**Kick-off: wheel drive gear motor for a robotic mower**

Our customer builds drive modules for a large maker of garden machines and has its price cut in yearly talks. It needs a gear motor that carries and turns one driven wheel. Each mower has two, and steers by their difference in speed. Volume is 20,000 units a year. Works cost must stay under €42, with room to buy better every year.

**Work**
- 4.5 Nm at 40 rpm from 25.2 V, at most 46 W; 6.75 Nm for short peaks.
- The mower weighs 14.5 kg, has 240 mm wheels and climbs 45 %. Each unit carries 7.25 kg, and takes kerb hits of 1,000 N across the middle of the wheel seat.
- Hours on the level, and climbs of 15 minutes at 4.5 Nm in 25 °C air. Surroundings range from -10 to +50 °C.
- At least 5,000 position steps per wheel turn.

**Fit**
- Chassis: 25 mm pilot, 2 mm high; four M5 threads on a 34 mm circle.
- Wheel: 17 mm hexagon socket, from 3.5 to 21.5 mm outside the chassis face, held by an M6 x 1 lock nut.
- Room behind the face: 47 mm diameter for the first 65 mm, then 66 mm, ending at 130 mm. Leads are extra.
- Mass: at most 650 g.
- The main board has a three-phase power stage with a current limit, and reads 5 V signals and one temperature sensor.

The wheel side stands in rain and wet grass. The rear is inside the closed chassis. Service must be able to change the electrical half without opening anything greased.

We are a small-gear and actuator shop. Two limits: we mould fine teeth without draft only up to 8 mm wide, and our smallest reamer is 2 mm.

## Design

## What the slope and the kerb ask

Half the mower weighs 71 N. On a 45 % slope, gravity asks 71 x 0.41 x 0.12 m = 3.5 Nm of each wheel. Grass drag adds about 0.8 Nm, so 4.5 Nm is a true climbing load. At 40 rpm it is 19 W at the wheel.

The kerb hit acts 12.5 mm outside the chassis face. It sizes the shaft and its bearings; the torque sizes the teeth.

## 169 to 1 through a 47 mm tunnel

A motor small enough for this room gives about 50 mNm, so the wheel needs a large reduction.

| Layout | At the brief's limits | Result |
|---|---|---|
| Direct drive | 87 times the torque of a 30 x 10 mm air gap needs 612 cm³; at 66 mm diameter that is 179 mm long | Too long |
| Worm, one start | A 169-tooth wheel of module 0.5 is 84.5 mm across | Too wide |
| Two planetary stages | 13:1 each; with an 8-tooth sun, three 44-tooth planets are 46 modules across but only 45 apart | Planets collide |
| Three planetary stages | Ring of 46 teeth, housing 34 mm | Chosen |

Two stages have suns of 8 teeth and planets of 19; the last has a sun of 17 and planets of 14. The ratio is 6.75 x 6.75 x 3.706 = 168.85, so the rotor turns at 6,754 rpm. At an estimated 70 % efficiency, 4.5 Nm needs 4.5 / 168.85 / 0.70 = 38 mNm.

The two inner carriers have no bearings. They float between their planets, with 0.7 mm between carrier and ring teeth, so the three planets can share the load.

## Steel teeth only where the load needs them

At 4.5 Nm each output planet pin carries 4.5 / (3 x 0.008) = 188 N, or 94 N per mesh. On a 9 mm face that is four times the load per millimetre of tooth of the second stage, which has about 32 N on 12 mm. The output planets are therefore case-hardened steel, running on hardened 4 mm pins at 188 / (4 x 8.6) = 5.5 MPa.

The two faster stages use moulded acetal planets, which the cost aim favours over six more hobbed ones. The second stage needs 12 mm of face and we mould only 8, so each pin carries two 6 mm planets.

The ring is split for the same reason. The front ring is tempered 42CrMo4; the rear one, which meets only acetal, is C45.

## A kerb hit inside a 25 mm pilot

The ball bearing's centre is 18 mm behind the hit, and the needle bearing's another 14.2 mm. The ball bearing takes 1,000 x 32.2 / 14.2 = 2,270 N, the needles 1,270 N.

A single-row 8 x 22 bearing bears about 1,400 N at rest. A 30 mm bearing would be strong enough but does not pass through the pilot. A double-row 8 x 22 x 11 bears 2,600 N and leaves 1.2 mm of pilot wall at the snap ring's groove. The needles run directly on the 10 mm shaft, which must therefore be hard.

Bending in the 8 mm journal is 18,000 Nmm / 50.3 mm³ = 358 MPa, against about 600 MPa at which the core of case-hardened 16MnCr5 yields. The wheel nut's preload adds 20 MPa per kN, and the step to 10 mm has no fillet in the model. The nut's torque must be set and both effects worked out before the shaft is released. A snap ring takes the wheel's outward pull. The hub stops on a spacer and the bearing's inner ring. The journal ends 0.5 mm inside the hub, so the wheel nut clamps these parts and not a shaft shoulder.

## A short motor behind the tunnel

The motor sits where the room widens. In a 36 mm rotor diameter, an outer rotor has a 30 mm air gap. An inner rotor would have about 20 mm, hence 0.44 of the torque per length, and would need a 23 mm stack instead of 10.

The bought stator and 16-pole magnet give 31 mNm/A. At 1.8 A that is 56 mNm, or about 52 after losses, against 38 needed. The 6.75 Nm peak needs 57 mNm, or (57 + 4) / 31 = 2.0 A with the same losses.

Three Hall latches under the magnet give 48 states per rotor turn, or 8,100 per wheel turn, without an encoder at the wet end.

## Keeping the housing from twisting

Four M2.5 tie screws clamp bearing flange, both rings and motor flange. Dowels carry the torque: 6,750 Nmm / 29.5 mm = 229 N each at the front, or 73 MPa in a 2 mm pin. Four radial pins hold the motor flange to the rear ring. A tighter press hole of 1.98 mm would be 0.02 mm too small for our reamer, so theirs are reamed to 2.00 mm like the dowels', and retaining compound keeps the pins in.

In steel, the bearing flange would weigh 161 g instead of 55 g and use up the mass reserve, so it is aluminium.

## Materials and processes at 20,000 a year

| Pieces | Material | Process | What it asks of the shape |
|---|---|---|---|
| Bearing flange | 6061-T6 | Turned, drilled | Both bearing seats open to the front, for one boring pass |
| Output shaft | 16MnCr5 | Turned, hardened, ground | Thread left soft |
| Carriers, suns, pinion, hub, spacer | Sintered steel | Pressed, sintered | Straight walls, chamfers ending in 0.15 mm lands |
| Output planets | 16MnCr5 | Hobbed, hardened, honed | Plain bore |
| Other planets | Acetal | Moulded | Gate sunk in a 0.6 mm dimple |
| Ring gears | 42CrMo4, C45 | Turned, broached | Recesses wider than the tooth roots |
| Motor flange, motor base | A380 | Die-cast, turned | Draft; 0.4 mm stock on seats |
| Rotor cup | DC01 | Drawn | Rounded bend |
| Rotor hub, rotor shaft | C10C, stainless 420 | Turned | Riveted tail; clip groove |
| Cover, lead holder | PA6-GF30 | Moulded | Open-and-shut moulds |
| Grommet | EPDM | Moulded | Two wire slots |
| Thrust washers, gaskets | Spring steel, gasket card | Stamped, laser-cut | Flat |
| Tie screws | 23MnB4 | Headed, rolled | Standard socket head |
| Sensor board | FR4 | Etched, soldered, varnished | Notches for the base screws |

Sintering serves the cost aim, since suns and pinion need no hobbing. Bearings, pins and dowels are catalogue sizes that purchasing can tender each year. The motor kit is the exception.

## Wires and weather

Three 0.5 mm² phase wires and six thin sensor wires leave through one rubber grommet, whose inner flange takes a pull on the leads. A moulded holder keeps them off the rotor. The phase wires are soldered to the board; the sensor wires plug in.

The ball bearing's seals close the wheel side, and gaskets close both ends of the ring housing. The hub has zinc flake and the board has varnish. The motor cover has no gasket.

## Build and repair

1. Press the bearings into the flange, then fit snap ring, front washer, shaft with carrier, spacer and hub.
2. Stack gasket, front ring, steel planets, middle carrier, rear ring and the two plastic stages, with grease.
3. Close with rear washer, gasket, motor flange, tie screws and radial pins, these with retaining compound.
4. Build the motor on its own base and enter it pinion first. One dowel allows one position only.
5. Plug in the sensor lead, seat the grommet and fit the cover.

Three cover screws and three base screws release the whole motor with its board and leads. The gearbox stays bolted together, but the greased pinion comes out with the motor and leaves the rear washer's 10.4 mm bore open. Before release, the pinion must be made to stay in the gearbox, carried by a sealed ball bearing in the motor flange and driven through a dry plug-in coupling; the bearing's drag at 6,754 rpm must still be checked. The model does not have this change yet: it still has the pinion on the motor.

## Check against the brief

| Target | Verdict |
|---|---|
| 4.5 Nm at 40 rpm, 46 W | Motor and power met by calculation: 38 of 52 mNm; about 32 W, or 37 W with spent grease; tooth life open, see below |
| 6.75 Nm peak | Motor gives it by calculation at 2.0 A, above its rated 1.8 A but within the 2.7 A allowed for short peaks; teeth not yet shown to bear it, and tooth life to be tested |
| 1,000 N kerb hit | Ball bearing met by calculation: 2,270 of 2,600 N; shaft not shown: 358 of about 600 MPa, without preload and notch |
| Hours on the level | To be tested; estimate 5.5 W / 0.25 W/K = 22 K above the air |
| 15-minute climb at 25 °C | To be tested; estimate 20 minutes |
| -10 to +50 °C | To be tested; at 50 °C full torque lasts only about 3 minutes before the current is cut back |
| 5,000 steps | Met: 8,100, though they do not see gear play |
| Main board | Met: three phases, 5 V Hall signals, one thermistor |
| Wet wheel side | To be tested |
| Moulding and reaming limits | Met: moulded teeth at most 6 mm wide, reamed holes at least 2.00 mm |
| Chassis and wheel fit | Sizes met: pilot 25 x 2 mm, four M5 on 34 mm, hub 16.8 mm across flats from 3.5 to 21.5 mm. The nut stops 3 mm short of the hub, so the customer must confirm a thicker wheel floor, or the thread must run closer |
| Room | Met: 42 mm in the tunnel, about 59 mm behind it, ending at 116.6 mm |
| 650 g | Met by estimate: 550 g |
| Service | Missed: six screws suffice and no gearbox joint is undone, but the pinion's greased opening lies bare |
| €42 | Not costed; served by sintering, acetal planets and the split ring. Quotes are needed, and a second source for the motor kit to leave room in yearly buying |

Weak spots that stay open:
- The second-stage acetal teeth set the life on steep lawns. Their root stress is estimated at up to 41 MPa at peak, and half as much again until run in. That is 62 MPa, where acetal yields at about 65 MPa when cool and at less when warm. Unless a life sum at working temperature clears them, these planets must be of steel or a stronger plastic.
- The front ring's flanks are estimated at 740 of the 780 MPa they bear. That margin is too thin for an estimate: the ring needs nitriding or a wider mesh. By its curvature the sintered output sun sees about 1.4 times the stress; its hardness must be set to suit.
- The radial pins sit only 1.1 diameters from their edges. The wall has no more room and our smallest reamer is 2 mm. The motor's peak torque puts only 57 / 12.5 = 5 N on all four, but the stress at the edge from pressing them in is still to be worked out.
- The motor end is only dust-covered and relies on a dry chassis. The customer must confirm that it stays dry; otherwise the cover needs a gasket.

design.py (build123d, millimetres) builds the pieces and their assembly, and ends with product, the parts list, where each made piece names the folder of its shop programs. Its other words: bodies: what moves as one, the first standing still; joins: how the copies of a body hold; joints: a tree, each at 0 in the pose drawn; flexible: thin and springy; couples: gears, screws, belts and cables; cables: drawn only; order: each copy with the way it comes from, and how far; show: about six seconds of the product at work; stands: false if it is held, hung or bolted down; mounted: what a wall, door or bench holds; planet: wheels on a carrier; part_of: the larger machine; carries: the load of its use; yearly: how many are made in a year; spec: the ratings, loads, sizes and flows of such a product; drives: what moves each axis; tools: tool points with their payload. Part 1 of 2:

FILE: design.py
"""Wheel drive gear motor of a robotic mower: brushless outer-rotor motor, three planetary stages, bearing flange."""
from math import acos, cos, degrees, pi, radians, sin, tan

from build123d import *


# The unit's own z runs from the mounting face toward the motor, its x toward the terminal box.
AXIS_HEIGHT, BOX_RISE = 35.5, 30
WHEEL_ANGLE = -35
LEAD_IN = 0.3
STOCK = 0.4  # on the castings' machined faces
PRESS, SINTER_PRESS, PIN_PRESS = 0.02, 0.015, 0.01  # interference in wrought metal, in sintered bores, and on m6 dowels
PUNCH_LAND, FLAT_BLEND = 0.15, 0.5  # the flat that ends a pressed chamfer; the corners of a flatted bore

# Bearing flange; chassis face: pilot 25, four M5 on PCD 34
FLANGE_D, FLANGE_L, FLANGE_EDGE = 42, 17, 0.4
PILOT_D, PILOT_H, PILOT_ROOT = 25, 2, 0.1
MOUNT_PCD, MOUNT_ANGLE, MOUNT_THREAD, MOUNT_SINK = 34, 45, 5, 5.4
MOUNT_DEPTH, MOUNT_DRILLED = 8, 11
SPIGOT_D, SPIGOT_PLAY, SPIGOT_END = 25, 0.03, 25.7
# 1000 N on the hub put 2270 N on the ball bearing, which bears 2600 N at rest, and 1270 N on the needles.
BALL_BORE, BALL_D, BALL_W, BALL_Z = 8, 22, 11, 0  # ISO 15 size 30/8
BALL_SEAT, JOURNAL_D = BALL_D - 0.01, BALL_BORE + 0.005  # M7, sealed with retaining compound, and k5
SNAP_D, SNAP_BORE, SNAP_T, SNAP_GROOVE_W = 22.6, 19.1, 1, 1.1  # snap ring SB 22, which takes the wheel's outward pull, and its groove
SNAP_GAP, SNAP_ANGLE = 5, 175
SNAP_Z = BALL_Z - SNAP_T
BALL_LAND, SEAL_D, SEAL_T = 12.5, 19.2, 0.5
NEEDLE_BORE, NEEDLE_D, NEEDLE_W, NEEDLE_Z = 10, 14, 10, 14.7  # ISO 3245 size HK1010
RELIEF_D, RELIEF_L, LIP_BORE, NEEDLE_SEAT = 18, 1, 10.6, NEEDLE_D - 0.03  # the seat is R6
SHOULDER_Z = BALL_Z + BALL_W

# Output shaft and hub; wheel seat: 17 mm hexagon, M6 x 1 for the lock nut
THREAD_D, TIP_D, TIP_Z, THREAD_END, NECK_D, NECK_BLEND = 6, 4.6, -33, -24.5, 5.2, 0.8
CENTRE_D, CENTRE_ANGLE = 2.6, 60
HUB_AF, HUB_Z, HUB_L, HUB_CORNER = 16.8, -21.5, 18, 0.4
HUB_GROOVE_W, HUB_GROOVE_H, HUB_EDGE = 3.2, 0.7, 0.4
HUB_FLAT, HUB_BORE = 3.1, JOURNAL_D - SINTER_PRESS
HUB_PROUD = 0.5  # the journal ends inside the hub, so that the wheel nut clamps the hub and not the shaft's shoulder
JOURNAL_Z = HUB_Z + HUB_PROUD
STUB_D, STUB_FLAT, FLAT_PLAY = 8.5, 3.25, 0.01  # two flats, which bear the peak torque with 210 MPa
SPACER_D, SPACER_BORE, FLAT_RUN_ON = 12, 8.15, 0.5  # the hub stops on the spacer and the bearing's inner ring, short of its flat's end
SPACER_L = BALL_Z - HUB_Z - HUB_L

# Gears as (teeth, profile shift, tip diameter), in 3 g of grease; 6.75 x 6.75 x 3.706 = 168.85 : 1
MODULE, PRESSURE_ANGLE, THINNING, MOULDED_THINNING = 0.5, 20, 0.03, 0.07
RING = (46, 0.3, 22.4)
RING_MOUTH = RING[2] + 2 * LEAD_IN
FAST_SUN, FAST_PLANET = (8, 0.5, 5.3), (19, -0.1, 10.35)
SLOW_SUN, SLOW_PLANET = (17, 0.25, 9.7), (14, 0.3, 8.25)
FAST_RATIO, SLOW_RATIO = 1 + RING[0] / FAST_SUN[0], 1 + RING[0] / SLOW_SUN[0]
# The moulded planets' teeth are bent both ways at every turn, so they have full round roots
FAST_ARM, SLOW_ARM = 6.93, 8
IN_FACE, IN_PIN, IN_CARRIER_T = 5, 2.5, 3
MID_FACE, MID_PIN, MID_CARRIER_T = 12, 3, 4
MID_HALF = MID_FACE / 2  # each second-stage planet is two like halves on one pin, since teeth without draft mould only to 8 wide
SLOW_FACE, SLOW_PIN, OUT_CARRIER_T = 9, 4, 7
MOULDED_PLAY, HONED_PLAY, PIN_LEAD_IN = 0.15, 0.05, 0.2
DIMPLE_X, DIMPLE_D, DIMPLE_H, DIMPLE_DRAFT = 2.9, 1.4, 0.6, 10  # sinks a moulded planet's gate under its running face
SLOW_BORE = SLOW_PIN + HONED_PLAY  # hard, honed and phosphated; runs in grease on its pin at 5.5 MPa and 0.03 m/s
CARRIER_D, OUT_CARRIER_D, CARRIER_GAP = 21, 24, 0.5
SLOW_SPLINE_D, FAST_SPLINE_D, SPLINE_SHIFT, SPLINE_MOUTH, FLANK_PRESS, END_PLAY = 8.2, 4.4, 0.1, 0.1, 0.01, 0.2
WASHER_D, WASHER_BORE, WASHER_T = 24.8, 10.4, 0.5
PINION_HUB_D, PINION_L, PINION_FLOOR, PINION_BLEND = 9, 13.5, 7, 0.5  # the bore's floor stops on the rotor shaft's end
PINION_SETBACK = 0.5  # the floating stack meets the rear washer 0.3 before it could meet the pinion
PINION_PRESS = 0.015  # honed on ground
OUT_CARRIER_Z = SPIGOT_END + WASHER_T + CARRIER_GAP
STAGE3_Z = OUT_CARRIER_Z + OUT_CARRIER_T + END_PLAY
MID_CARRIER_Z = STAGE3_Z + SLOW_FACE + END_PLAY
STAGE2_Z = MID_CARRIER_Z + MID_CARRIER_T + END_PLAY
IN_CARRIER_Z = STAGE2_Z + MID_FACE + END_PLAY
STAGE1_Z = IN_CARRIER_Z + IN_CARRIER_T + END_PLAY
REAR_WASHER_Z = STAGE1_Z + IN_FACE + END_PLAY
PINION_Z = STAGE1_Z + PINION_SETBACK
SHAFT_END = OUT_CARRIER_Z + OUT_CARRIER_T
MID_ANGLE = 180 / SLOW_SUN[0] + WHEEL_ANGLE * SLOW_RATIO
IN_ANGLE = MID_ANGLE * FAST_RATIO
ROTOR_ANGLE = IN_ANGLE * FAST_RATIO

# Housing of two ring gears
HOUSING_D, FRONT_RING_L, REAR_RING_L, SEAM = 34, 30, 25.5, 0.1
KEY_PIN_D, KEY_PIN_L, KEY_PIN_BACK, KEY_HOLE = 2, 6, 2.2, 2.3  # length and inner hole; the outer one is reamed H7, and retaining compound keeps the pin in
GASKET_T, GASKET_D, GASKET_BORE, GASKET_DOWEL_HOLE = 0.3, 34, 25.2, 2.2
TIE_PCD, TIE_D, TIE_L, TIE_HOLE, TIE_DEPTH, TIE_DRILLED = 29.5, 2.5, 65, 2.7, 7, 9
TIE_HEAD_D, TIE_KEY, TIE_THREAD_L = 4.5, 2, 10  # head to ISO 4762
DOWEL_D, DOWEL_L, DOWEL_ANGLE, DOWEL_DRILLED = 2, 8, 20, 5.5  # the peak torque alone would shear a pair with 73 MPa
DOWEL_PIN, DOWEL_TIGHT = DOWEL_D + PIN_PRESS, DOWEL_D  # ISO 2338 m6, at its upper size, in a hole reamed H7
DOWEL_SLIP, DOWEL_FREE = DOWEL_D + 0.03, DOWEL_D + 0.1  # free where a spigot centres
FRONT_ROOM, REAR_ROOM = 0.5, 0.3  # the recesses' spare depth, for the gaskets' squeeze and the lengths' scatter
FRONT_RING_Z = FLANGE_L + GASKET_T
REAR_RING_Z = FRONT_RING_Z + FRONT_RING_L
BELL_Z = REAR_RING_Z + REAR_RING_L + GASKET_T
KEY_PIN_Z = BELL_Z - GASKET_T - KEY_PIN_BACK
BELL_SPIGOT = BELL_Z - REAR_WASHER_Z - WASHER_T
FRONT_RECESS = STAGE3_Z - FRONT_RING_Z + FRONT_ROOM
REAR_RECESS = BELL_Z - GASKET_T - REAR_WASHER_Z + REAR_ROOM

# Motor flange, a cast bell
BELL_D, BELL_L, BELL_CONE, BELL_BLEND, BELL_DRAFT = 48, 21, 6.3, 3, 1.5
EAR_PCD, EAR_D, EAR_L, EAR_SPLAY, EAR_FLANK, EAR_BLEND, EAR_ANGLES = 51, 6.6, 13, 20, 5.5, 0.7, (-45, -142, 90)
EAR_ROOT, BOSS_ROOT = 1.2, 0.8  # cast blends
PAD_W, PAD_L, PAD_X, PAD_SLOPE = 15, 9, 24.3, 7
BELL_FLOOR, BELL_FLOOR_D, BELL_BORE, BELL_KNEE, CORE_DRAFT = 4, 38, 19, 7, 3
SEAT_D, SEAT_Z, SEAT_LEAD_IN = 44.4, 15, 0.6
BASE_PCD, BASE_ANGLES, BASE_DOWEL_ANGLE, BASE_BOSS_D = 40, (45, 165, 285), 225, 4.4  # the dowel lets the motor in one way only
SMALL_THREAD, SMALL_HOLE, SMALL_SCREW_L, SMALL_DEPTH, SMALL_DRILLED = 2, 2.2, 6, 5.2, 6.6
COVER_THREAD, COVER_HOLE, COVER_SCREW_L = 3, 3.4, 35

# Rear cover with its terminal box
COVER_L, COVER_WALL, COVER_DRAFT, COVER_BLEND, BOSS_L = 19.5, 1.5, 1, 1.5, 19.7
BOX_X, BOX_W, BOX_CORNER = 27.5, 25, 2.5
CROWN_D, CROWN_H, CROWN_DRAFT, CROWN_BLEND = 42, 3, 5, 2.5  # over the rotor
LABEL_T, LABEL_X, LABEL_FROM, LABEL_TO = 0.25, 25.3, 1.5, 16.5
TAB_W, TAB_T, TAB_L, TAB_ANGLE = 1.2, 1, 1.5, 60
WIRE_X, NOTCH_W, NOTCH_L, NOTCH_DRAFT, NOTCH_FLARE, LIP, LIP_T, SQUEEZE = 22.8, 2.8, 17.4, 0.6, 0.5, 0.5, 1, 0.15
ANCHOR_FROM, ANCHOR_TO, ANCHOR_T = 19.9, 24.5, 1.2  # the grommet's inner flange, which takes a pull on the leads
PHASE_D, PHASE_Z, SIGNAL_D, SIGNAL_Z, SIGNALS = 1.5, 7.3, 0.8, 12.3, 6
HOLDER_PLAY, HOLDER_WALL, HOLDER_FLOOR, HOLDER_BLEND = 0.1, 1.3, 1.2, 0.5  # the lead holder is the box's floor and lining
GUARD_R, SOLDER_R, GATE_PLAY = 18.6, 22.6, 0.3  # its wall toward the rotor; its floor's inner edge; room to pass the socket
WELL_INSET = COVER_WALL + HOLDER_PLAY + HOLDER_WALL
COVER_Z = BELL_Z + BELL_L

# Motor: 12 slots of 24 turns 0.4, 16 poles, 31 mNm/A, 1 ohm when hot; 52 mNm at 6750 rpm on 25.2 V; heights from the base's seat
BASE_Z = BELL_Z + SEAT_Z
BASE_T, NOSE_D, NOSE_L, NOSE_BLEND, TUBE_D, TUBE_END, COLLAR_D = 2.5, 13, 6, 0.5, 13, 21.5, 14.4
POST_PCD, POST_ANGLE, POST_D, POST_H = 22, 60, 4.4, BELL_L - SEAT_Z + HOLDER_FLOOR
SMALL_BORE, SMALL_D, SMALL_W, SMALL_LAND, TUBE_BORE = 4, 9, 4, 5.6, 7  # ISO 15 size 684
STATOR_D, STATOR_H, STACK, SLOTS, YOKE_D, TOOTH_W, SHOE_T, SLOT_GAP = 30, 12.3, 10, 12, 17, 2, 1, 1.6
INSULATOR_T, LINER_T, COIL_T, COIL_FROM, COIL_TO = 0.5, 0.2, 1.2, 8.9, 13.4
TERMINAL_R, TERMINAL_D, TERMINAL_HOLE, TERMINAL_ANGLES = 12.5, 0.8, 1, (30, 0, -30)
WINDOW_W, PATCH_X, PATCH_W, PATCH_L, PATCH_T = 6, 12.1, 10, 22, 0.1  # the terminals are soldered through a window, which is then taped shut
# The magnet stops in the cup's bend, flush with the rim; both run clear above the Hall latches
CUP_D, CUP_T, CUP_H, CUP_L, CUP_BEND, AIR_GAP, MAGNET_L = 36, 1, 11.2, 14.4, 2, 0.4, 12
STATOR_GLUE, MAGNET_GLUE = 0.1, 0.2
BUSH_D, BUSH_T, BUSH_NECK, BUSH_HEAD_D, BUSH_HEAD_T, BUSH_LEAD_IN = 10, 2, 7, 8.2, 0.5, 0.2
SPRING_T, E_CLIP_T, E_GROOVE_D, E_GROOVE_W = 1.5, 0.6, 3.2, 0.7  # DIN 6799 groove
SMALL_SEAT, SPINDLE_D = SMALL_D - 0.01, SMALL_BORE - 0.01  # N7 and g5: the inner rings slide under the wave washer
BUSH_SEAT = CUP_H + CUP_L - CUP_T - TUBE_END
BUSH_L = BUSH_SEAT + CUP_T + BUSH_HEAD_T
SPINDLE_TAIL_D, SPINDLE_TIP = 3, 0.6  # the hub stops on the tail's shoulder, which sets the preload
SPINDLE_Z = PINION_Z + PINION_FLOOR
SPINDLE_L = BASE_Z + TUBE_END + BUSH_L - SPINDLE_Z
SPRING_Z = BASE_Z - NOSE_L - SPRING_T

# Sensor board
BOARD_D, BOARD_BORE, BOARD_T, BOARD_NOTCH = 40.6, 15.4, 1.6, 4.6
PHASE_PADS, PHASE_HOLE = [(20, 5.8), (20.5, 3.6), (20.8, 1.4)], 1.1
SOCKET_X, SOCKET_Y, SOCKET_PITCH = 21, -4.5, 1  # JST SH, six poles
SOCKET_W, SOCKET_L, SOCKET_H, SOCKET_SHIFT, MATED_H = 2.9, 8, 4.25, 0.45, 6.3
BOARD_Z = BASE_Z + POST_H
BOARD_TOP = BOARD_Z + BOARD_T - COVER_Z
SIGNAL_PADS = [(SOCKET_X + SOCKET_SHIFT, SOCKET_Y + ((SIGNALS - 1) / 2 - k) * SOCKET_PITCH) for k in range(SIGNALS)]

POWER_D, SENSOR_D, FERRITE_D, FERRITE_L, TAG_L, SIGNAL_FAN = 8, 5.8, 14, 22, 22, 0.4
POWER_RUN = [(31, 111, 28), (35, 103, 18), (40, 88, 12), (43.5, 69, 8), (45, 46, 5), (45.5, 25, 4.2), (42, 7, 4.2), (30, -1.5, 4.2), (19, 0, 5.5)]
SENSOR_RUN = [(44.5, 100, 22.5), (47, 92, 14.5), (51, 77, 8), (57, 54, 5), (61, 34, 3.5), (64, 15, 3.5), (65.5, 2, 3.5)]
SENSOR_RETURN = [(34, -17.5, 3.5), (24, -14, 3.5), (9, -5, 3.5), (-6, 8, 3.5), (-24, 29, 3), (-58, 74, 3)]
FERRITE_AT, FERRITE_WAY = (9.5, 6.5, 7), (-0.62, 0.785, 0)
TAG_AT, TAG_WAY = (61.5, -4.5, 3.5), (-0.866, -0.5, 0)
SENSOR_PLUG_AT, PLUG_WAY = (-91, 120, 3), (-0.6, 0.8, 0)
POWER_PLUG_AT = (-20, 45, 4)

PITCH = {2: 0.4, 2.5: 0.45, 3: 0.5, 5: 0.8, 6: 1}
UP = (Align.CENTER, Align.CENTER, Align.MIN)


def polar(radius, angle):
    return radius * cos(radians(angle)), radius * sin(radians(angle))


def lean(height, draft):
    return height * tan(radians(draft))


def bolt_circle(diameter, count, start=0):
    return [polar(diameter / 2, start + 360 * k / count) for k in range(count)]


MOUNTS, TIES = bolt_circle(MOUNT_PCD, 4, MOUNT_ANGLE), bolt_circle(TIE_PCD, 4)
DOWELS = bolt_circle(TIE_PCD, 2, DOWEL_ANGLE)
KEY_ANGLES = [MOUNT_ANGLE + 90 * k for k in range(4)]
EARS = [polar(EAR_PCD / 2, angle) for angle in EAR_ANGLES]
BASE_SCREWS, BASE_DOWEL = [polar(BASE_PCD / 2, angle) for angle in BASE_ANGLES], polar(BASE_PCD / 2, BASE_DOWEL_ANGLE)
POSTS = bolt_circle(POST_PCD, 3, POST_ANGLE)


def half_section(*corners):
    """Half of a round piece's section, from corners (diameter, z) or (diameter, z, fillet radius)."""
    with BuildSketch(Plane.XZ) as section:
        with BuildLine():
            Polyline([(c[0] / 2, c[1]) for c in corners], close=True)
        make_face()
        for d, z, radius in (c for c in corners if len(c) == 3):
            fillet(section.vertices().sort_by_distance((d / 2, z, 0))[0], radius)
    return section.sketch


def turned(*corners):
    with BuildPart() as piece:
        revolve(half_section(*corners), Axis.Z)
    return piece.part


def ring(outer, bore, height):
    return turned((bore, 0), (outer, 0), (outer, height), (bore, height))


def blind_hole(d, depth):
    """A drilled hole along +z, with the drill's point."""
    return turned((0, 0), (d, 0), (d, depth), (0, depth + lean(d / 2, 20)))


def tapped_hole(thread, depth, drilled):
    core = thread - PITCH[thread]
    return turned((0, 0), (thread, 0), (thread, depth), (core, depth), (core, drilled), (0, drilled + lean(core / 2, 20)))


def countersink(mouth):
    return turned((0, 0), (mouth, 0), (0, mouth / 2))


def pressed_lead_in(d, flat, flats=1):
    """A flatted bore's chamfer as a sinter punch forms it, ending in a narrow land."""
    with BuildPart() as nose:
        loft([Pos(0, 0, z) * flatted(d + 2 * grow, flat + grow, flats) for z, grow in ((0, 2 * PUNCH_LAND), (LEAD_IN, PUNCH_LAND))], ruled=True)
    return nose.part


def tooth_lead_in(tip_d, land=0):
    """What a chamfer takes off the ends of teeth that rise from z = 0; a pressed one ends in a land."""
    foot, beyond = tip_d - 2 * land, tip_d + 2
    top = [(foot, LEAD_IN), (beyond, LEAD_IN)] if land else [(beyond, LEAD_IN + 1)]
    return turned((foot - 2 * LEAD_IN, 0), *top, (beyond, 0))


def both_ends(length):
    return [Location(), *downward([(0, 0)], length)]


def downward(points, z):
    return [Location((x, y, z), (180, 0, 0)) for x, y in points]


def inward(angle, radius, z):
    return Rot(0, 0, angle) * Pos(radius, 0, z) * Rot(0, -90, 0)


def toothed(teeth, shift, tip_d, root_d=None, thinning=THINNING, full_root=False):
    """Involute outline with rounded roots and a tooth on +x; a full root is one arc between the flanks' ends on the base circle."""
    alpha, pitch_r = radians(PRESSURE_ANGLE), MODULE * teeth / 2
    base_r, tip_r = pitch_r * cos(alpha), tip_d / 2
    root_r = root_d / 2 if root_d else pitch_r - MODULE * (1.25 - shift)
    foot_r = root_r if root_d else base_r if full_root else root_r + 0.2 * MODULE
    thickness = MODULE * (pi / 2 + 2 * shift * tan(alpha)) - thinning

    def half_angle(r):
        roll = acos(min(base_r / r, 1))
        return degrees(thickness / (2 * pitch_r) + tan(alpha) - alpha - tan(roll) + roll)

    start_r = base_r if base_r > foot_r + 0.1 * MODULE else foot_r
    radii = [start_r + (tip_r - start_r) * k / 4 for k in range(5)]
    with BuildSketch() as outline:
        with BuildLine():
            for k in range(teeth):
                mid, pitch = 360 * k / teeth, 360 / teeth
                for side in (-1, 1):
                    flank = [polar(r, mid + side * half_angle(r)) for r in radii]
                    Spline(flank)
                    if start_r > foot_r:
                        Line(polar(foot_r, mid + side * half_angle(foot_r)), flank[0])
                ThreePointArc(polar(tip_r, mid - half_angle(tip_r)), polar(tip_r, mid), polar(tip_r, mid + half_angle(tip_r)))
                ThreePointArc(polar(foot_r, mid + half_angle(foot_r)), polar(root_r, mid + pitch / 2),
                              polar(foot_r, mid + pitch - half_angle(foot_r)))
        make_face()
    return outline.sketch


def flatted(d, flat, flats=1):
    """A bore with rounded corners beside its flats, the first of which lies toward +x."""
    with BuildSketch() as bore:
        Circle(d / 2)
        with PolarLocations(flat + d / 2, flats):
            Rectangle(d, d, mode=Mode.SUBTRACT)
        fillet(bore.vertices(), FLAT_BLEND)
    return bore.sketch


# ---------------------------------------------------------------- output end

def make_bearing_flange():
    spigot, seat_end, c, e = SPIGOT_D - SPIGOT_PLAY, NEEDLE_Z + NEEDLE_W, LEAD_IN, FLANGE_EDGE
    relief_end = SHOULDER_Z + RELIEF_L
    with BuildPart() as flange:
        revolve(half_section(
            (BALL_D + 2 * c, -PILOT_H), (PILOT_D - 2 * c, -PILOT_H), (PILOT_D, c - PILOT_H), (PILOT_D, 0, PILOT_ROOT),
            (FLANGE_D - 2 * e, 0), (FLANGE_D, e), (FLANGE_D, FLANGE_L - e), (FLANGE_D - 2 * e, FLANGE_L),
            (spigot, FLANGE_L), (spigot, SPIGOT_END - c), (spigot - 2 * c, SPIGOT_END), (LIP_BORE, SPIGOT_END),
            (LIP_BORE, seat_end), (NEEDLE_SEAT, seat_end), (NEEDLE_SEAT, relief_end + c), (NEEDLE_D + 2 * c, relief_end),
            (RELIEF_D, relief_end), (RELIEF_D, SHOULDER_Z), (BALL_SEAT, SHOULDER_Z), (BALL_SEAT, c - PILOT_H)), Axis.Z)
        with Locations((0, 0, SNAP_Z)):
            Cylinder(SNAP_D / 2, SNAP_GROOVE_W, align=UP, mode=Mode.SUBTRACT)
        with Locations(*MOUNTS):
            add(tapped_hole(MOUNT_THREAD, MOUNT_DEPTH, MOUNT_DRILLED), mode=Mode.SUBTRACT)
            add(countersink(MOUNT_SINK), mode=Mode.SUBTRACT)
        with Locations(*downward(TIES, FLANGE_L)):
            add(tapped_hole(TIE_D, TIE_DEPTH, TIE_DRILLED), mode=Mode.SUBTRACT)
        with Locations(*downward(DOWELS, FLANGE_L)):
            add(blind_hole(DOWEL_TIGHT, DOWEL_DRILLED), mode=Mode.SUBTRACT)
    return flange.part


def make_output_shaft():
    c, start = LEAD_IN, (THREAD_D - TIP_D) / 2
    with BuildPart() as shaft:
        revolve(half_section(
            (0, TIP_Z + CENTRE_D / 2 / tan(radians(CENTRE_ANGLE / 2))), (CENTRE_D, TIP_Z), (TIP_D, TIP_Z),
            (THREAD_D, TIP_Z + start), (THREAD_D, THREAD_END), (NECK_D, THREAD_END + 2 * start), (NECK_D, JOURNAL_Z, NECK_BLEND),
            (BALL_BORE - 2 * c, JOURNAL_Z), (JOURNAL_D, JOURNAL_Z + c), (JOURNAL_D, SHOULDER_Z),
            (NEEDLE_BORE - 2 * c, SHOULDER_Z), (NEEDLE_BORE, SHOULDER_Z + c), (NEEDLE_BORE, OUT_CARRIER_Z),
            (STUB_D, OUT_CARRIER_Z), (STUB_D, SHAFT_END - c), (STUB_D - 2 * c, SHAFT_END), (0, SHAFT_END)), Axis.Z)
        for flat, flats, z, length in ((HUB_FLAT, 1, HUB_Z, HUB_L + FLAT_RUN_ON), (STUB_FLAT, 2, OUT_CARRIER_Z, OUT_CARRIER_T)):
            with Locations((0, 0, z)), PolarLocations(flat - FLAT_PLAY, flats):
                Box(STUB_D, STUB_D, length, align=(Align.MIN, Align.CENTER, Align.MIN), mode=Mode.SUBTRACT)
    return shaft.part


def hub_outline(inset=0):
    with BuildSketch() as outline:
        RegularPolygon(HUB_AF / 2 - inset, 6, major_radius=False, rotation=30)
        fillet(outline.vertices(), HUB_CORNER)
        with PolarLocations(HUB_AF / 2 - inset, 6):
            Rectangle(2 * HUB_GROOVE_H, HUB_GROOVE_W + 2 * inset, mode=Mode.SUBTRACT)
    return outline.sketch


def make_wheel_hub(stock=0):
    with BuildPart() as hub:
        loft([hub_outline(2 * PUNCH_LAND), Pos(0, 0, HUB_EDGE) * hub_outline(PUNCH_LAND)], ruled=True)
        extrude(Pos(0, 0, HUB_EDGE) * hub_outline(), HUB_L - HUB_EDGE)
        extrude(flatted(HUB_BORE - 2 * stock, HUB_FLAT - stock), HUB_L, mode=Mode.SUBTRACT)
        with Locations(*both_ends(HUB_L)):
            add(pressed_lead_in(BALL_BORE, HUB_FLAT), mode=Mode.SUBTRACT)
    return hub.part


def make_hub_spacer():
    with BuildPart() as spacer:
        add(ring(SPACER_D, SPACER_BORE, SPACER_L))
        with Locations(*both_ends(SPACER_L)):
            Cone(SPACER_BORE / 2 + 2 * PUNCH_LAND, SPACER_BORE / 2 + PUNCH_LAND, LEAD_IN, align=UP, mode=Mode.SUBTRACT)
    return spacer.part


# ---------------------------------------------------------------- gearbox

def ring_gaps():
    """The room inside the ring gear's teeth."""
    teeth, shift, bore = RING
    return toothed(teeth, shift, MODULE * (teeth + 2 * shift + 2.5), bore, -THINNING)


def ring_gear(length, recess):
    """A length of ring gear; its recess, for a flange's spigot, opens at z = 0 and its seam face is at the top."""
    c, bore = LEAD_IN, RING[2] - 1
    with BuildPart() as gear:
        revolve(half_section(
            (SPIGOT_D + 2 * c, 0), (HOUSING_D - 2 * SEAM, 0), (HOUSING_D, SEAM), (HOUSING_D, length - SEAM),
            (HOUSING_D - 2 * SEAM, length), (bore, length), (bore, recess), (SPIGOT_D, recess), (SPIGOT_D, c)), Axis.Z)
        extrude(ring_gaps(), length, mode=Mode.SUBTRACT)
        with Locations(*TIES):
            Hole(TIE_HOLE / 2)
    return gear.part


def make_front_ring_gear():
    with BuildPart() as gear:
        add(ring_gear(FRONT_RING_L, FRONT_RECESS))
        with Locations(*downward([(0, 0)], FRONT_RING_L)):
            add(countersink(RING_MOUTH), mode=Mode.SUBTRACT)
        with Locations(*DOWELS):
            add(blind_hole(DOWEL_FREE, DOWEL_DRILLED), mode=Mode.SUBTRACT)
        with Locations(*downward(DOWELS, FRONT_RING_L)):
            add(blind_hole(DOWEL_TIGHT, DOWEL_DRILLED), mode=Mode.SUBTRACT)
    return gear.part


def make_rear_ring_gear():
    with BuildPart() as gear:
        with Locations(*downward([(0, 0)], REAR_RING_L)):
            add(ring_gear(REAR_RING_L, REAR_RECESS))
        with Locations(*downward([(0, 0)], REAR_RING_L - REAR_RECESS)):
            add(countersink(RING_MOUTH), mode=Mode.SUBTRACT)
        with Locations(*DOWELS):
            add(blind_hole(DOWEL_SLIP, DOWEL_DRILLED), mode=Mode.SUBTRACT)
        with Locations(*[inward(angle, HOUSING_D / 2, REAR_RING_L - KEY_PIN_BACK) for angle in KEY_ANGLES]):
            Cylinder(KEY_PIN_D / 2, 2 * KEY_PIN_L, mode=Mode.SUBTRACT)
    return gear.part


def carrier(outer, thickness, arm, pin_d, bore, stock=0):
    """A planet carrier; its pins are pressed in from the top until they stand flush on the anvil below."""
    with BuildPart() as disc:
        with BuildSketch():
            Circle(outer / 2)
            add(bore, mode=Mode.SUBTRACT)
            with PolarLocations(arm, 3):
                Circle((pin_d - SINTER_PRESS) / 2 - stock, mode=Mode.SUBTRACT)
        extrude(amount=thickness)
        if not stock:
            with Locations(*downward(bolt_circle(2 * arm, 3), thickness)):
                add(countersink(pin_d + 2 * PIN_LEAD_IN), mode=Mode.SUBTRACT)
    return disc.part


def make_output_carrier(stock=0):
    bore = flatted(STUB_D - SINTER_PRESS - 2 * stock, STUB_FLAT - stock, 2)
    with BuildPart() as disc:
        add(carrier(OUT_CARRIER_D, OUT_CARRIER_T, SLOW_ARM, SLOW_PIN, bore, stock))
        with Locations(*both_ends(OUT_CARRIER_T)):
            add(pressed_lead_in(STUB_D, STUB_FLAT, 2), mode=Mode.SUBTRACT)
    return disc.part


def spline_socket(sun, outer):
    """The hole that takes a sun's teeth, tight on their tips and flanks and free at their roots."""
    teeth, shift, tip_d = sun
    thinning = THINNING + FLANK_PRESS + lean(2 * MODULE * SPLINE_SHIFT, PRESSURE_ANGLE)
    with BuildSketch() as socket:
        add(toothed(teeth, shift + SPLINE_SHIFT, tip_d, thinning=thinning))
        Circle((outer - SINTER_PRESS) / 2, mode=Mode.INTERSECT)
    return socket.sketch


def sun_carrier(thickness, pin_d, sun, spline_d):
    """A floating carrier; the lead-in of its socket leaves the face round it as the sun's stop."""
    with BuildPart() as disc:
        add(carrier(CARRIER_D, thickness, FAST_ARM, pin_d, spline_socket(sun, spline_d)))
        add(countersink(spline_d + SPLINE_MOUTH), mode=Mode.SUBTRACT)
    return disc.part


def make_middle_carrier():
    return sun_carrier(MID_CARRIER_T, MID_PIN, SLOW_SUN, SLOW_SPLINE_D)


def make_input_carrier():
    return sun_carrier(IN_CARRIER_T, IN_PIN, FAST_SUN, FAST_SPLINE_D)


def sun_gear(sun, face, spline_d, spline_l):
    """A sun whose teeth run on, lower, as the spline for its carrier."""
    step = face + END_PLAY
    with BuildPart() as gear:
        extrude(toothed(*sun), step + spline_l)
        add(tooth_lead_in(sun[2], PUNCH_LAND), mode=Mode.SUBTRACT)
        with Locations((0, 0, step)):
            add(turned((spline_d, 0), (CARRIER_D, 0), (CARRIER_D, spline_l), (spline_d - 2 * PIN_LEAD_IN, spline_l),
                       (spline_d, spline_l - 2 * PIN_LEAD_IN)), mode=Mode.SUBTRACT)
    return gear.part


def make_output_sun():
    return sun_gear(SLOW_SUN, SLOW_FACE, SLOW_SPLINE_D, MID_CARRIER_T)


def make_middle_sun():
    return sun_gear(FAST_SUN, MID_FACE, FAST_SPLINE_D, IN_CARRIER_T)


def make_pinion(bore=SPINDLE_D - PINION_PRESS):
    mouth = SMALL_BORE + 2 * LEAD_IN
    with BuildPart() as pinion:
        extrude(toothed(*FAST_SUN), IN_FACE)
        add(tooth_lead_in(FAST_SUN[2], PUNCH_LAND), mode=Mode.SUBTRACT)
        revolve(half_section((0, IN_FACE), (PINION_HUB_D, IN_FACE), (PINION_HUB_D, PINION_L), (mouth, PINION_L),
                             (bore, PINION_L - (mouth - bore) / 2), (bore, PINION_FLOOR, PINION_BLEND), (0, PINION_FLOOR)), Axis.Z)
    return pinion.part


def planet(gear, face, bore, thinning, full_root=False):
    with BuildPart() as wheel:
        extrude(toothed(*gear, thinning=thinning, full_root=full_root), face)
        Hole(bore / 2)
        chamfer([end.inner_wires()[0].edge() for end in wheel.faces().filter_by(Plane.XY)], PIN_LEAD_IN)
        with Locations(*both_ends(face)):
            add(tooth_lead_in(gear[2]), mode=Mode.SUBTRACT)
    return wheel.part


def make_steel_planet():
    return planet(SLOW_PLANET, SLOW_FACE, SLOW_BORE, THINNING)


def moulded_planet(face, pin_d):
    """The gate lies in a dimple behind a tooth; both ends have one, so the planet goes in either way up."""
    with BuildPart() as wheel:
        add(planet(FAST_PLANET, face, pin_d + MOULDED_PLAY, MOULDED_THINNING, full_root=True))
        with Locations(*both_ends(face)), Locations((DIMPLE_X, 0)):
            Cone(DIMPLE_D / 2, DIMPLE_D / 2 - lean(DIMPLE_H, DIMPLE_DRAFT), DIMPLE_H, align=UP, mode=Mode.SUBTRACT)
    return wheel.part


def make_plastic_planet():
    return moulded_planet(MID_HALF, MID_PIN)


def make_input_planet():
    return moulded_planet(IN_FACE, IN_PIN)


def make_thrust_washer():
    return ring(WASHER_D, WASHER_BORE, WASHER_T)


def make_gasket():
    with BuildPart() as gasket:
        add(ring(GASKET_D, GASKET_BORE, GASKET_T))
        with Locations(*TIES):
            Hole(TIE_HOLE / 2)
        with Locations(*DOWELS):
            Hole(GASKET_DOWEL_HOLE / 2)
    return gasket.part


# ---------------------------------------------------------------- motor

def ear_outline():
    """A screw ear on +x, its flanks splayed into the wall."""
    with BuildSketch() as ear:
        with BuildLine():
            nose = CenterArc((EAR_PCD / 2, 0), EAR_D / 2, EAR_SPLAY - 90, 180 - 2 * EAR_SPLAY)
            root = nose @ 1 + Vector(polar(EAR_FLANK, 180 - EAR_SPLAY))
            Polyline(nose @ 1, root, (root.X, -root.Y), nose @ 0)
        make_face()
    return ear.sketch


def motor_flange_casting():
    """The bell as it leaves the die, which parts at the rear face."""
    top, foot = BELL_L + STOCK, -BELL_SPIGOT - STOCK
    spigot, mouth = SPIGOT_D + 2 * STOCK, SEAT_D - 2 * STOCK + 2 * lean(3, CORE_DRAFT)
    with BuildPart() as room:
        revolve(half_section(
            (0, foot), (BELL_BORE, foot), (BELL_BORE + 2 * lean(BELL_FLOOR - foot, CORE_DRAFT), BELL_FLOOR, 0.8),
            (BELL_FLOOR_D, BELL_FLOOR, 1), (mouth - 2 * lean(top - BELL_KNEE, CORE_DRAFT), BELL_KNEE, 1.5), (mouth, top), (0, top)), Axis.Z)
        with BuildSketch():
            with Locations(*[Rot(0, 0, angle) * Pos((BASE_PCD + BASE_BOSS_D) / 2, 0) for angle in (*BASE_ANGLES, BASE_DOWEL_ANGLE)]):
                SlotCenterToCenter(BASE_BOSS_D, BASE_BOSS_D + 2 * lean(SEAT_Z, 2))
        extrude(amount=SEAT_Z + STOCK, taper=2, mode=Mode.SUBTRACT)
        fillet([e for e in room.edges(Select.NEW) if e.center().Z < SEAT_Z], BOSS_ROOT)
    with BuildPart() as ear:
        extrude(Location((0, 0, top), (180, 0, 0)) * ear_outline(), EAR_L + STOCK, taper=BELL_DRAFT)
        fillet(ear.faces().sort_by(Axis.Z)[0].edges(), EAR_BLEND)
    with BuildPart() as bell:
        revolve(half_section(
            (0, foot), (spigot - 2 * lean(BELL_SPIGOT, 2), foot), (spigot, -STOCK, 0.8), (HOUSING_D - 2 * STOCK, -STOCK),
            (BELL_D - 2 * lean(top - BELL_CONE, BELL_DRAFT), BELL_CONE, BELL_BLEND), (BELL_D, top), (0, top)), Axis.Z)
        with Locations(*[Rot(0, 0, angle) for angle in EAR_ANGLES]):
            add(ear.part)
        fillet([e for e in bell.edges(Select.NEW) if e.center().Z < BELL_L], EAR_ROOT)
        with BuildSketch(Plane((PAD_X - 3, 0, top), x_dir=(1, 0, 0), z_dir=(0, 0, -1))):
            RectangleRounded(6, PAD_W, 2)
        extrude(amount=PAD_L, taper=PAD_SLOPE)
        add(room.part, mode=Mode.SUBTRACT)
    return bell.part


def make_motor_flange():
    spigot, far, c = SPIGOT_D - SPIGOT_PLAY, 2 * BELL_D, LEAD_IN
    with BuildPart() as bell:
        add(motor_flange_casting())
        revolve(half_section((0, -BELL_SPIGOT), (spigot - 2 * c, -BELL_SPIGOT), (spigot, c - BELL_SPIGOT), (spigot, 0),
                             (far, 0), (far, -BELL_L), (0, -BELL_L)), Axis.Z, mode=Mode.SUBTRACT)
        revolve(half_section((0, SEAT_Z), (SEAT_D, SEAT_Z), (SEAT_D, BELL_L - SEAT_LEAD_IN), (SEAT_D + 2 * SEAT_LEAD_IN, BELL_L),
                             (far, BELL_L), (far, 2 * BELL_L), (0, 2 * BELL_L)), Axis.Z, mode=Mode.SUBTRACT)
        with Locations(*TIES):
            Hole(TIE_HOLE / 2)
        with Locations(*[(x, y, BELL_L) for x, y in EARS]):
            Hole(COVER_THREAD / 2, EAR_L + EAR_ROOT)
        with Locations(*downward(BASE_SCREWS, SEAT_Z)):
            add(tapped_hole(SMALL_THREAD, SMALL_DEPTH, SMALL_DRILLED), mode=Mode.SUBTRACT)
        with Locations(*downward([BASE_DOWEL], SEAT_Z)):
            add(blind_hole(DOWEL_TIGHT, DOWEL_DRILLED), mode=Mode.SUBTRACT)
        with Locations(*[inward(angle, SPIGOT_D / 2, KEY_PIN_Z - BELL_Z) for angle in KEY_ANGLES]):
            Cylinder(KEY_HOLE / 2, 2 * KEY_PIN_L, mode=Mode.SUBTRACT)
    return bell.part


def motor_base_casting():
    """The base as it leaves the die, which parts at the plate's front face."""
    foot, top, rim, step = -NOSE_L - STOCK, TUBE_END + STOCK, SEAT_D + 2 * STOCK, STATOR_H + STOCK
    tube, seat, cored = TUBE_D + 2 * STOCK, SMALL_D - 3 * STOCK, TUBE_BORE - 3 * STOCK
    with BuildPart() as base:
        revolve(half_section(
            (seat, foot), (NOSE_D + STOCK, foot), (NOSE_D + STOCK + 2 * lean(NOSE_L, 2), -STOCK, 0.8), (rim, -STOCK),
            (rim - 2 * lean(BASE_T, CORE_DRAFT), BASE_T), (COLLAR_D + 2 * lean(step - BASE_T, 2), BASE_T, 0.8), (COLLAR_D, step),
            (tube + lean(top - step, 2), step), (tube - lean(top - step, 2), top), (seat, top), (cored, top - SMALL_W - 2), (cored - 1, POST_H),
            (cored, foot + SMALL_W + 2)), Axis.Z)
        with Locations(*downward(POSTS, POST_H)):
            Cone(POST_D / 2, POST_D / 2 + lean(POST_H, CORE_DRAFT), POST_H, align=UP)
        with BuildSketch(Plane.XY.offset(BASE_T)):
            SlotArc(Edge.make_three_point_arc(*[polar(TERMINAL_R, angle) for angle in TERMINAL_ANGLES]), WINDOW_W + 2 * lean(BASE_T, CORE_DRAFT))
        extrude(amount=-BASE_T - STOCK, taper=CORE_DRAFT, mode=Mode.SUBTRACT)
    return base.part


def make_motor_base():
    rim, tube, seat, c = SEAT_D - SPIGOT_PLAY, TUBE_D - STATOR_GLUE, SMALL_SEAT, LEAD_IN
    with BuildPart() as base:
        add(motor_base_casting())
        revolve(half_section(
            (SMALL_D + 2 * c, -NOSE_L), (NOSE_D - 2 * c, -NOSE_L), (NOSE_D, c - NOSE_L), (NOSE_D, 0, NOSE_BLEND), (rim - 2 * c, 0), (rim, c),
            (rim, STATOR_H), (tube, STATOR_H), (tube, TUBE_END - c), (tube - 2 * c, TUBE_END), (SMALL_D + 2 * c, TUBE_END),
            (seat, TUBE_END - c), (seat, TUBE_END - SMALL_W), (TUBE_BORE, TUBE_END - SMALL_W),
            (TUBE_BORE, SMALL_W - NOSE_L), (seat, SMALL_W - NOSE_L), (seat, c - NOSE_L)), Axis.Z, mode=Mode.INTERSECT)
        with Locations(*BASE_SCREWS):
            Hole(SMALL_HOLE / 2)
        with Locations(BASE_DOWEL):
            Hole(DOWEL_FREE / 2)
        with Locations(*POSTS):
            Hole(SMALL_THREAD / 2)
    return base.part


def make_rotor_cup():
    inside, floor = CUP_D - 2 * CUP_T, CUP_L - CUP_T
    return turned((inside, 0), (CUP_D, 0), (CUP_D, CUP_L, CUP_BEND + CUP_T), (BUSH_NECK, CUP_L), (BUSH_NECK, floor), (inside, floor, CUP_BEND))


def rotor_hub(*tail):
    """The hub up to the cup's seat, and the corners of its tail from there."""
    bore, c = SPINDLE_TAIL_D - PRESS, BUSH_LEAD_IN
    return turned((bore, c), (bore + 2 * c, 0), (SMALL_LAND, 0), (SMALL_LAND, BUSH_SEAT - BUSH_T), (BUSH_D, BUSH_SEAT - BUSH_T),
                  (BUSH_D, BUSH_SEAT), *tail, (bore, tail[-1][1]))


def make_rotor_hub():
    return rotor_hub((BUSH_NECK, BUSH_SEAT), (BUSH_NECK, BUSH_SEAT + CUP_T), (BUSH_HEAD_D, BUSH_SEAT + CUP_T), (BUSH_HEAD_D, BUSH_L))


def make_rotor_shaft():
    shoulder, tail, c = SPINDLE_L - BUSH_L, SPINDLE_TAIL_D, LEAD_IN
    with BuildPart() as shaft:
        revolve(half_section((0, 0), (SPINDLE_D - 2 * SPINDLE_TIP, 0), (SPINDLE_D, SPINDLE_TIP), (SPINDLE_D, shoulder), (tail, shoulder),
                             (tail, SPINDLE_L - c), (tail - 2 * c, SPINDLE_L), (0, SPINDLE_L)), Axis.Z)
        with Locations((0, 0, SPRING_Z - E_CLIP_T - SPINDLE_Z)):
            add(ring(2 * SMALL_BORE, E_GROOVE_D, E_GROOVE_W), mode=Mode.SUBTRACT)
    return shaft.part


def board_outline():
    with BuildSketch() as outline:
        Circle(BOARD_D / 2)
        RectangleRounded(BOX_X - WELL_INSET - HOLDER_PLAY, BOX_W - 2 * (WELL_INSET + HOLDER_PLAY), 1, align=(Align.MIN, Align.CENTER))
        fillet([v for v in outline.vertices() if abs(Vector(v).length - BOARD_D / 2) < 0.01], 1)
        Circle(BOARD_BORE / 2, mode=Mode.SUBTRACT)
        with Locations(*BASE_SCREWS):
            Circle(BOARD_NOTCH / 2, mode=Mode.SUBTRACT)
    return outline.sketch


def make_sensor_board():
    terminals = [polar(TERMINAL_R, angle) for angle in TERMINAL_ANGLES]
    with BuildPart() as board:
        extrude(board_outline(), BOARD_T)
        for places, d in ((POSTS, SMALL_HOLE), (terminals, TERMINAL_HOLE), (PHASE_PADS, PHASE_HOLE)):
            with Locations(*places):
                Hole(d / 2)
    return board.part


def cover_body(inset):
    """Barrel and terminal box as one drafted solid, set in from the cover's outside."""
    with BuildPart() as body:
        with BuildSketch():
            Circle(BELL_D / 2 - inset)
            RectangleRounded(BOX_X - inset, BOX_W - 2 * inset, BOX_CORNER - inset, align=(Align.MIN, Align.CENTER))
        extrude(amount=COVER_L - inset)
        draft(body.faces().filter_by(Plane.XY, reverse=True), Plane.XY, COVER_DRAFT)
        fillet(body.faces().sort_by(Axis.Z)[-1].edges(), max(COVER_BLEND - inset, 0.5))
        crown, roof = CROWN_D - 2 * inset, COVER_L - inset
        revolve(half_section((0, roof), (crown, roof), (crown - 2 * lean(CROWN_H, CROWN_DRAFT), roof + CROWN_H, CROWN_BLEND - inset),
                             (0, roof + CROWN_H)), Axis.Z)
    return body.part


def notch_outline(grow=0, start=0, end=NOTCH_L, slope=NOTCH_DRAFT):
    """The leads' notch, seen along y: in the cover it widens toward the rim, and with a negative slope, in the holder, away from it."""
    foot, top = (NOTCH_W / 2 + grow + lean(NOTCH_L - z, slope) for z in (start, end))
    with BuildSketch(Plane.XZ) as outline:
        Polygon((WIRE_X - foot, start), (WIRE_X + foot, start), (WIRE_X + top, end), (WIRE_X - top, end), align=None)
    return outline.sketch


def notch_mouth(grow=0):
    """The flared mouth that leads the cover's notch onto the grommet, seen along y."""
    top = NOTCH_W / 2 + grow + lean(NOTCH_L - BOARD_TOP, NOTCH_DRAFT)
    with BuildSketch(Plane.XZ) as outline:
        Polygon((WIRE_X - top - NOTCH_FLARE, 0), (WIRE_X + top + NOTCH_FLARE, 0), (WIRE_X + top, BOARD_TOP), (WIRE_X - top, BOARD_TOP), align=None)
    return outline.sketch


def holder_body(inset, start, slope):
    """The room between the rotor and the box's walls as a drafted solid, set in from the holder's outside."""
    edge = COVER_WALL + HOLDER_PLAY + inset
    with BuildPart() as body:
        with BuildSketch(Plane.XY.offset(start)) as outline:
            Rectangle(BOX_X - edge, BOX_W - 2 * edge, align=(Align.MIN, Align.CENTER))
            Circle(GUARD_R + inset, mode=Mode.SUBTRACT)
            fillet([v for v in outline.vertices() if abs(v.Y) > 1], HOLDER_BLEND if inset else BOX_CORNER - edge)
        extrude(amount=NOTCH_L - start)
        draft(body.faces().filter_by(Plane.XY, reverse=True), Plane.XY.offset(start), slope)
    return body.part


def board_room():
    """What the holder leaves free round the board and under its solder joints."""
    top = BOARD_TOP + HOLDER_PLAY
    return turned((0, 0), (2 * SOLDER_R, 0), (2 * (SOLDER_R - lean(top, COVER_DRAFT)), top), (0, top))


def socket_gate():
    """The opening in the holder's wall that passes the sensor socket."""
    with BuildPart() as gate:
        with BuildSketch(Plane.XY.offset(BOARD_TOP)):
            with Locations((SOCKET_X, SOCKET_Y)):
                Rectangle(SOCKET_L, SOCKET_L + 2 * GATE_PLAY, align=(Align.MAX, Align.CENTER))
        extrude(amount=SOCKET_H + GATE_PLAY, taper=COVER_DRAFT)
    return gate.part


def make_lead_holder():
    """Slides onto the board's tab. It closes the terminal box below, seats the grommet and walls the wires off from the rotor."""
    with BuildPart() as holder:
        add(holder_body(0, 0, COVER_DRAFT))
        extrude(Pos(0, BOX_W / 2) * notch_mouth(-HOLDER_PLAY), WELL_INSET - HOLDER_WALL / 2)
        add(holder_body(HOLDER_WALL, HOLDER_FLOOR, -NOTCH_DRAFT), mode=Mode.SUBTRACT)
        add([board_room(), socket_gate()], mode=Mode.SUBTRACT)
        extrude(Pos(0, BOX_W / 2) * notch_outline(0, BOARD_TOP, slope=-NOTCH_DRAFT), WELL_INSET + HOLDER_BLEND, mode=Mode.SUBTRACT)
    return holder.part

def make_rear_cover():
    pilot, roof = SEAT_D / 2 - 0.1, COVER_L - COVER_WALL / 2
    with BuildPart() as rib:  # three ribs run on past the rim and centre the cover in the bell
        with BuildSketch(Plane((pilot, 0, roof), x_dir=(1, 0, 0), z_dir=(0, 0, -1))):
            Rectangle(2 * TAB_T + 2 * lean(roof, 0.6), TAB_W + lean(roof, 0.6))
        extrude(amount=roof + TAB_L, taper=0.6)
        revolve(half_section((2 * pilot, 0), (BELL_D, 0), (BELL_D, -2 * TAB_L), (2 * pilot - 0.4, -2 * TAB_L)), Axis.Z, mode=Mode.SUBTRACT)
    with BuildPart() as cover:
        add(cover_body(0))
        for angle in EAR_ANGLES:
            extrude(Rot(0, 0, angle) * ear_outline(), BOSS_L, taper=COVER_DRAFT)
        with Locations(*EARS):
            Cone(COVER_HOLE / 2 + lean(BOSS_L, 0.6), COVER_HOLE / 2, BOSS_L, align=UP, mode=Mode.SUBTRACT)
        add(cover_body(COVER_WALL), mode=Mode.SUBTRACT)
        for outline in (notch_mouth(), notch_outline(0, BOARD_TOP)):
            extrude(Pos(0, BOX_W / 2 + LIP_T) * outline, COVER_WALL + 2 * LIP_T, mode=Mode.SUBTRACT)
        with PolarLocations(0, 3, TAB_ANGLE):
            add(rib.part)
    return cover.part


def wire_slots():
    """The grommet's two slots, seen along y."""
    with BuildSketch(Plane.XZ) as slots:
        for first, d, count in ((PHASE_Z, PHASE_D, 3), (SIGNAL_Z, SIGNAL_D, SIGNALS)):
            with Locations((WIRE_X, first + d * (count - 1) / 2)):
                SlotOverall(count * d, d, rotation=90)
    return slots.sketch


def make_grommet():
    outer, inner = BOX_W / 2, BOX_W / 2 - WELL_INSET
    with BuildPart() as grommet:
        extrude(Pos(0, outer + LIP_T) * notch_outline(LIP), LIP_T)
        extrude(Pos(0, outer) * notch_outline(SQUEEZE, BOARD_TOP), COVER_WALL)
        extrude(Pos(0, outer) * notch_outline(SQUEEZE, BOARD_TOP, slope=-NOTCH_DRAFT), WELL_INSET)
        with Locations((ANCHOR_FROM, inner, BOARD_TOP)):
            Box(ANCHOR_TO - ANCHOR_FROM, ANCHOR_T, NOTCH_L - BOARD_TOP, align=(Align.MIN, Align.MAX, Align.MIN))
        extrude(wire_slots(), -BOX_W, mode=Mode.SUBTRACT)
    return grommet.part


# ---------------------------------------------------------------- bought parts

def stator_outline(bore):
    with BuildSketch() as lamination:
        Circle(STATOR_D / 2)
        Circle(STATOR_D / 2 - SHOE_T, mode=Mode.SUBTRACT)
        with PolarLocations(STATOR_D / 2, SLOTS, 180 / SLOTS):
            Rectangle(4 * SHOE_T, SLOT_GAP, mode=Mode.SUBTRACT)
        with PolarLocations(0, SLOTS):
            Rectangle((STATOR_D - SHOE_T) / 2, TOOTH_W, align=(Align.MIN, Align.CENTER))
        Circle(YOKE_D / 2)
        Circle(bore / 2, mode=Mode.SUBTRACT)
    return lamination.sketch


def make_stator_core():
    with BuildPart() as core:
        extrude(stator_outline(TUBE_D), STACK)
        chamfer([end.inner_wires()[0].edge() for end in core.faces().filter_by(Plane.XY)], 0.2)
    return core.part


def make_slot_insulator():
    """An end plate on each face of the stack, joined by a liner round each tooth."""
    with BuildPart() as insulator:
        for z in (-INSULATOR_T, STACK):
            extrude(Pos(0, 0, z) * stator_outline(BOARD_BORE), INSULATOR_T)
        with BuildSketch(Plane.XY.offset(-INSULATOR_T)):
            with PolarLocations((COIL_FROM + COIL_TO) / 2, SLOTS):
                Rectangle(COIL_TO - COIL_FROM, TOOTH_W + 2 * LINER_T)
                Rectangle(COIL_TO - COIL_FROM, TOOTH_W, mode=Mode.SUBTRACT)
        extrude(amount=STACK + 2 * INSULATOR_T)
    return insulator.part


def make_stator_winding():
    """Twelve coils, the ring of their links, and three terminal pins that reach through the board."""
    window, head = STACK + 2 * INSULATOR_T, INSULATOR_T + COIL_T
    with BuildPart() as coil:
        with BuildSketch(Plane.YZ.offset(COIL_FROM)):
            with Locations((0, STACK / 2)):
                RectangleRounded(TOOTH_W + 2 * COIL_T, window + 2 * COIL_T, COIL_T)
                Rectangle(TOOTH_W + 2 * LINER_T, window, mode=Mode.SUBTRACT)
        extrude(amount=COIL_TO - COIL_FROM)
    with BuildPart() as winding:
        with PolarLocations(0, SLOTS):
            add(coil.part)
        with Locations((0, 0, STACK + INSULATOR_T + 0.2)):
            add(ring(2 * COIL_FROM + 1, 2 * COIL_FROM - 1, TERMINAL_D))
        with Locations(*downward([polar(TERMINAL_R, angle) for angle in TERMINAL_ANGLES], -head)):
            Cylinder(TERMINAL_D / 2, STATOR_H - POST_H - head + 1, align=UP)
    return winding.part


def make_magnet_ring():
    return ring(CUP_D - 2 * CUP_T - MAGNET_GLUE, STATOR_D + 2 * AIR_GAP, MAGNET_L)


def bearing_ring(outer, bore, width, edge):
    with BuildPart() as race:
        add(ring(outer, bore, width))
        chamfer(race.edges().filter_by(GeomType.CIRCLE), edge)
    return race.part


def motor_bearing_ring(outer, bore, track, mode):
    """One ring of a 684, with the balls' track standing out of it or sunk into it."""
    with BuildPart() as race:
        add(bearing_ring(outer, bore, SMALL_W, 0.1))
        with Locations((0, 0, SMALL_W / 2)):
            Torus((SMALL_D + SMALL_BORE) / 4, track, mode=mode)
    return race.part


def make_output_bearing_outer():
    with BuildPart() as race:
        add(bearing_ring(BALL_D, BALL_LAND + 0.1, BALL_W, LEAD_IN))
        with Locations(*both_ends(BALL_W)):
            Cylinder(SEAL_D / 2, SEAL_T + 0.2, align=UP, mode=Mode.SUBTRACT)
    return race.part


def pin(d, length):
    with BuildPart() as dowel:
        Cylinder(d / 2, length, align=UP)
        chamfer(dowel.edges().filter_by(GeomType.CIRCLE), d / 10)
    return dowel.part


def cap_screw(d, length, head_d, key):
    with BuildPart() as screw:
        revolve(half_section((0, -length), (0.76 * d, -length), (d, 0.12 * d - length), (d, 0), (head_d, 0), (head_d, d, d / 10), (0, d)), Axis.Z)
        with BuildSketch(Plane.XY.offset(d)):
            RegularPolygon(key / 2, 6, major_radius=False)
        extrude(amount=-0.55 * d, mode=Mode.SUBTRACT)
    return screw.part


def pan_screw(d, length, head_d, head_h):
    with BuildPart() as screw:
        revolve(half_section((0, -length), (0.76 * d, -length), (d, 0.12 * d - length), (d, 0), (head_d, 0),
                             (head_d, head_h, 0.55 * head_h), (0, head_h)), Axis.Z)
        with BuildSketch(Plane.XY.offset(head_h)):
            Rectangle(0.9 * d, 0.22 * d)
            Rectangle(0.22 * d, 0.9 * d)
        extrude(amount=-0.6 * head_h, mode=Mode.SUBTRACT)
    return screw.part


def make_circlip():
    with BuildPart() as clip:
        add(ring(SNAP_D, SNAP_BORE, SNAP_T))
        Box(SNAP_D, SNAP_GAP, SNAP_T, align=(Align.MIN, Align.CENTER, Align.MIN), mode=Mode.SUBTRACT)
    return clip.part


def make_window_tape():
    with BuildPart() as tape:
        Box(PATCH_W, PATCH_L, PATCH_T, align=UP)
    return tape.part


def make_e_clip():
    with BuildPart() as clip:
        with BuildSketch():
            Circle(3.5)
            Circle(E_GROOVE_D / 2, mode=Mode.SUBTRACT)
            Rectangle(SMALL_BORE, 2.7, align=(Align.MIN, Align.CENTER), mode=Mode.SUBTRACT)
        extrude(amount=E_CLIP_T)
    return clip.part


def plug_outline(grip=0):
    """The board plug's section, with its keying rib; the socket is narrower by its grip."""
    with BuildSketch() as outline:
        with Locations((SOCKET_SHIFT, 0)):
            Rectangle(SOCKET_W - 1 - grip, SOCKET_L - 1 - grip)
            Rectangle(SOCKET_W / 2, 2, align=(Align.MIN, Align.CENTER))
    return outline.sketch


def make_sensor_socket():
    with BuildPart() as socket:
        with Locations((SOCKET_SHIFT, 0)):
            Box(SOCKET_W, SOCKET_L, SOCKET_H, align=UP)
        extrude(Pos(0, 0, 1) * plug_outline(0.06), SOCKET_H, mode=Mode.SUBTRACT)
    return socket.part


def make_board_plug():
    with BuildPart() as plug:
        extrude(Pos(0, 0, 1) * plug_outline(), MATED_H - 1)
    return plug.part


def lead_plug(width, height, length, poles, rows):
    """A latching plug; its lead enters at x = 0."""
    with BuildPart() as plug:
        Box(length / 2, width, height, align=(Align.MIN, Align.CENTER, Align.CENTER))
        with BuildSketch(Plane.YZ.offset(length / 2)):
            pitch = (width - 0.6) / poles
            with GridLocations(pitch, pitch, poles, rows):
                Rectangle(0.88 * pitch, 0.88 * pitch)
                Rectangle(0.5 * pitch, 0.5 * pitch, mode=Mode.SUBTRACT)
        extrude(amount=length / 2)
        with Locations((length / 2, 0, height / 2)):
            Box(0.7 * length, width / 3, 1, align=UP)
    return plug.part


def make_ferrite_sleeve():
    return turned((POWER_D, 0), (FERRITE_D, 0, 2.5), (FERRITE_D, FERRITE_L, 2.5), (POWER_D, FERRITE_L))


def make_rating_label():
    with BuildPart() as label:
        add(cover_body(-LABEL_T))
        with Locations((LABEL_X, 0, LABEL_FROM)):
            Box(BOX_W, 2 * BOX_W, LABEL_TO - LABEL_FROM, align=(Align.MIN, Align.CENTER, Align.MIN), mode=Mode.INTERSECT)
        add(cover_body(0), mode=Mode.SUBTRACT)
    return label.part


# ---------------------------------------------------------------- places

UNIT = Pos(0, 0, AXIS_HEIGHT) * Rot(-90, 0, 0) * Rot(0, 0, -BOX_RISE)
FRONT, REAR = [0, -1, 0], [0, 1, 0]
STAGES = {  # carrier: its angle, arm, planet, depths of the planets, and their name
    "wheel": (WHEEL_ANGLE, SLOW_ARM, SLOW_PLANET, [STAGE3_Z], "Steel planet"),
    "middle carrier": (MID_ANGLE, FAST_ARM, FAST_PLANET, [STAGE2_Z, STAGE2_Z + MID_HALF], "Plastic planet"),
    "input carrier": (IN_ANGLE, FAST_ARM, FAST_PLANET, [STAGE1_Z], "Input planet"),
}


def at(depth, angle=0, xy=(0, 0)):
    return UNIT * Pos(*xy, depth) * Rot(0, 0, angle)


def spot(x, y, depth):
    return list(at(depth, 0, (x, y)).position)


def way(x, y, z=0):
    return list(Vector(spot(x, y, z)) - Vector(spot(0, 0, 0)))
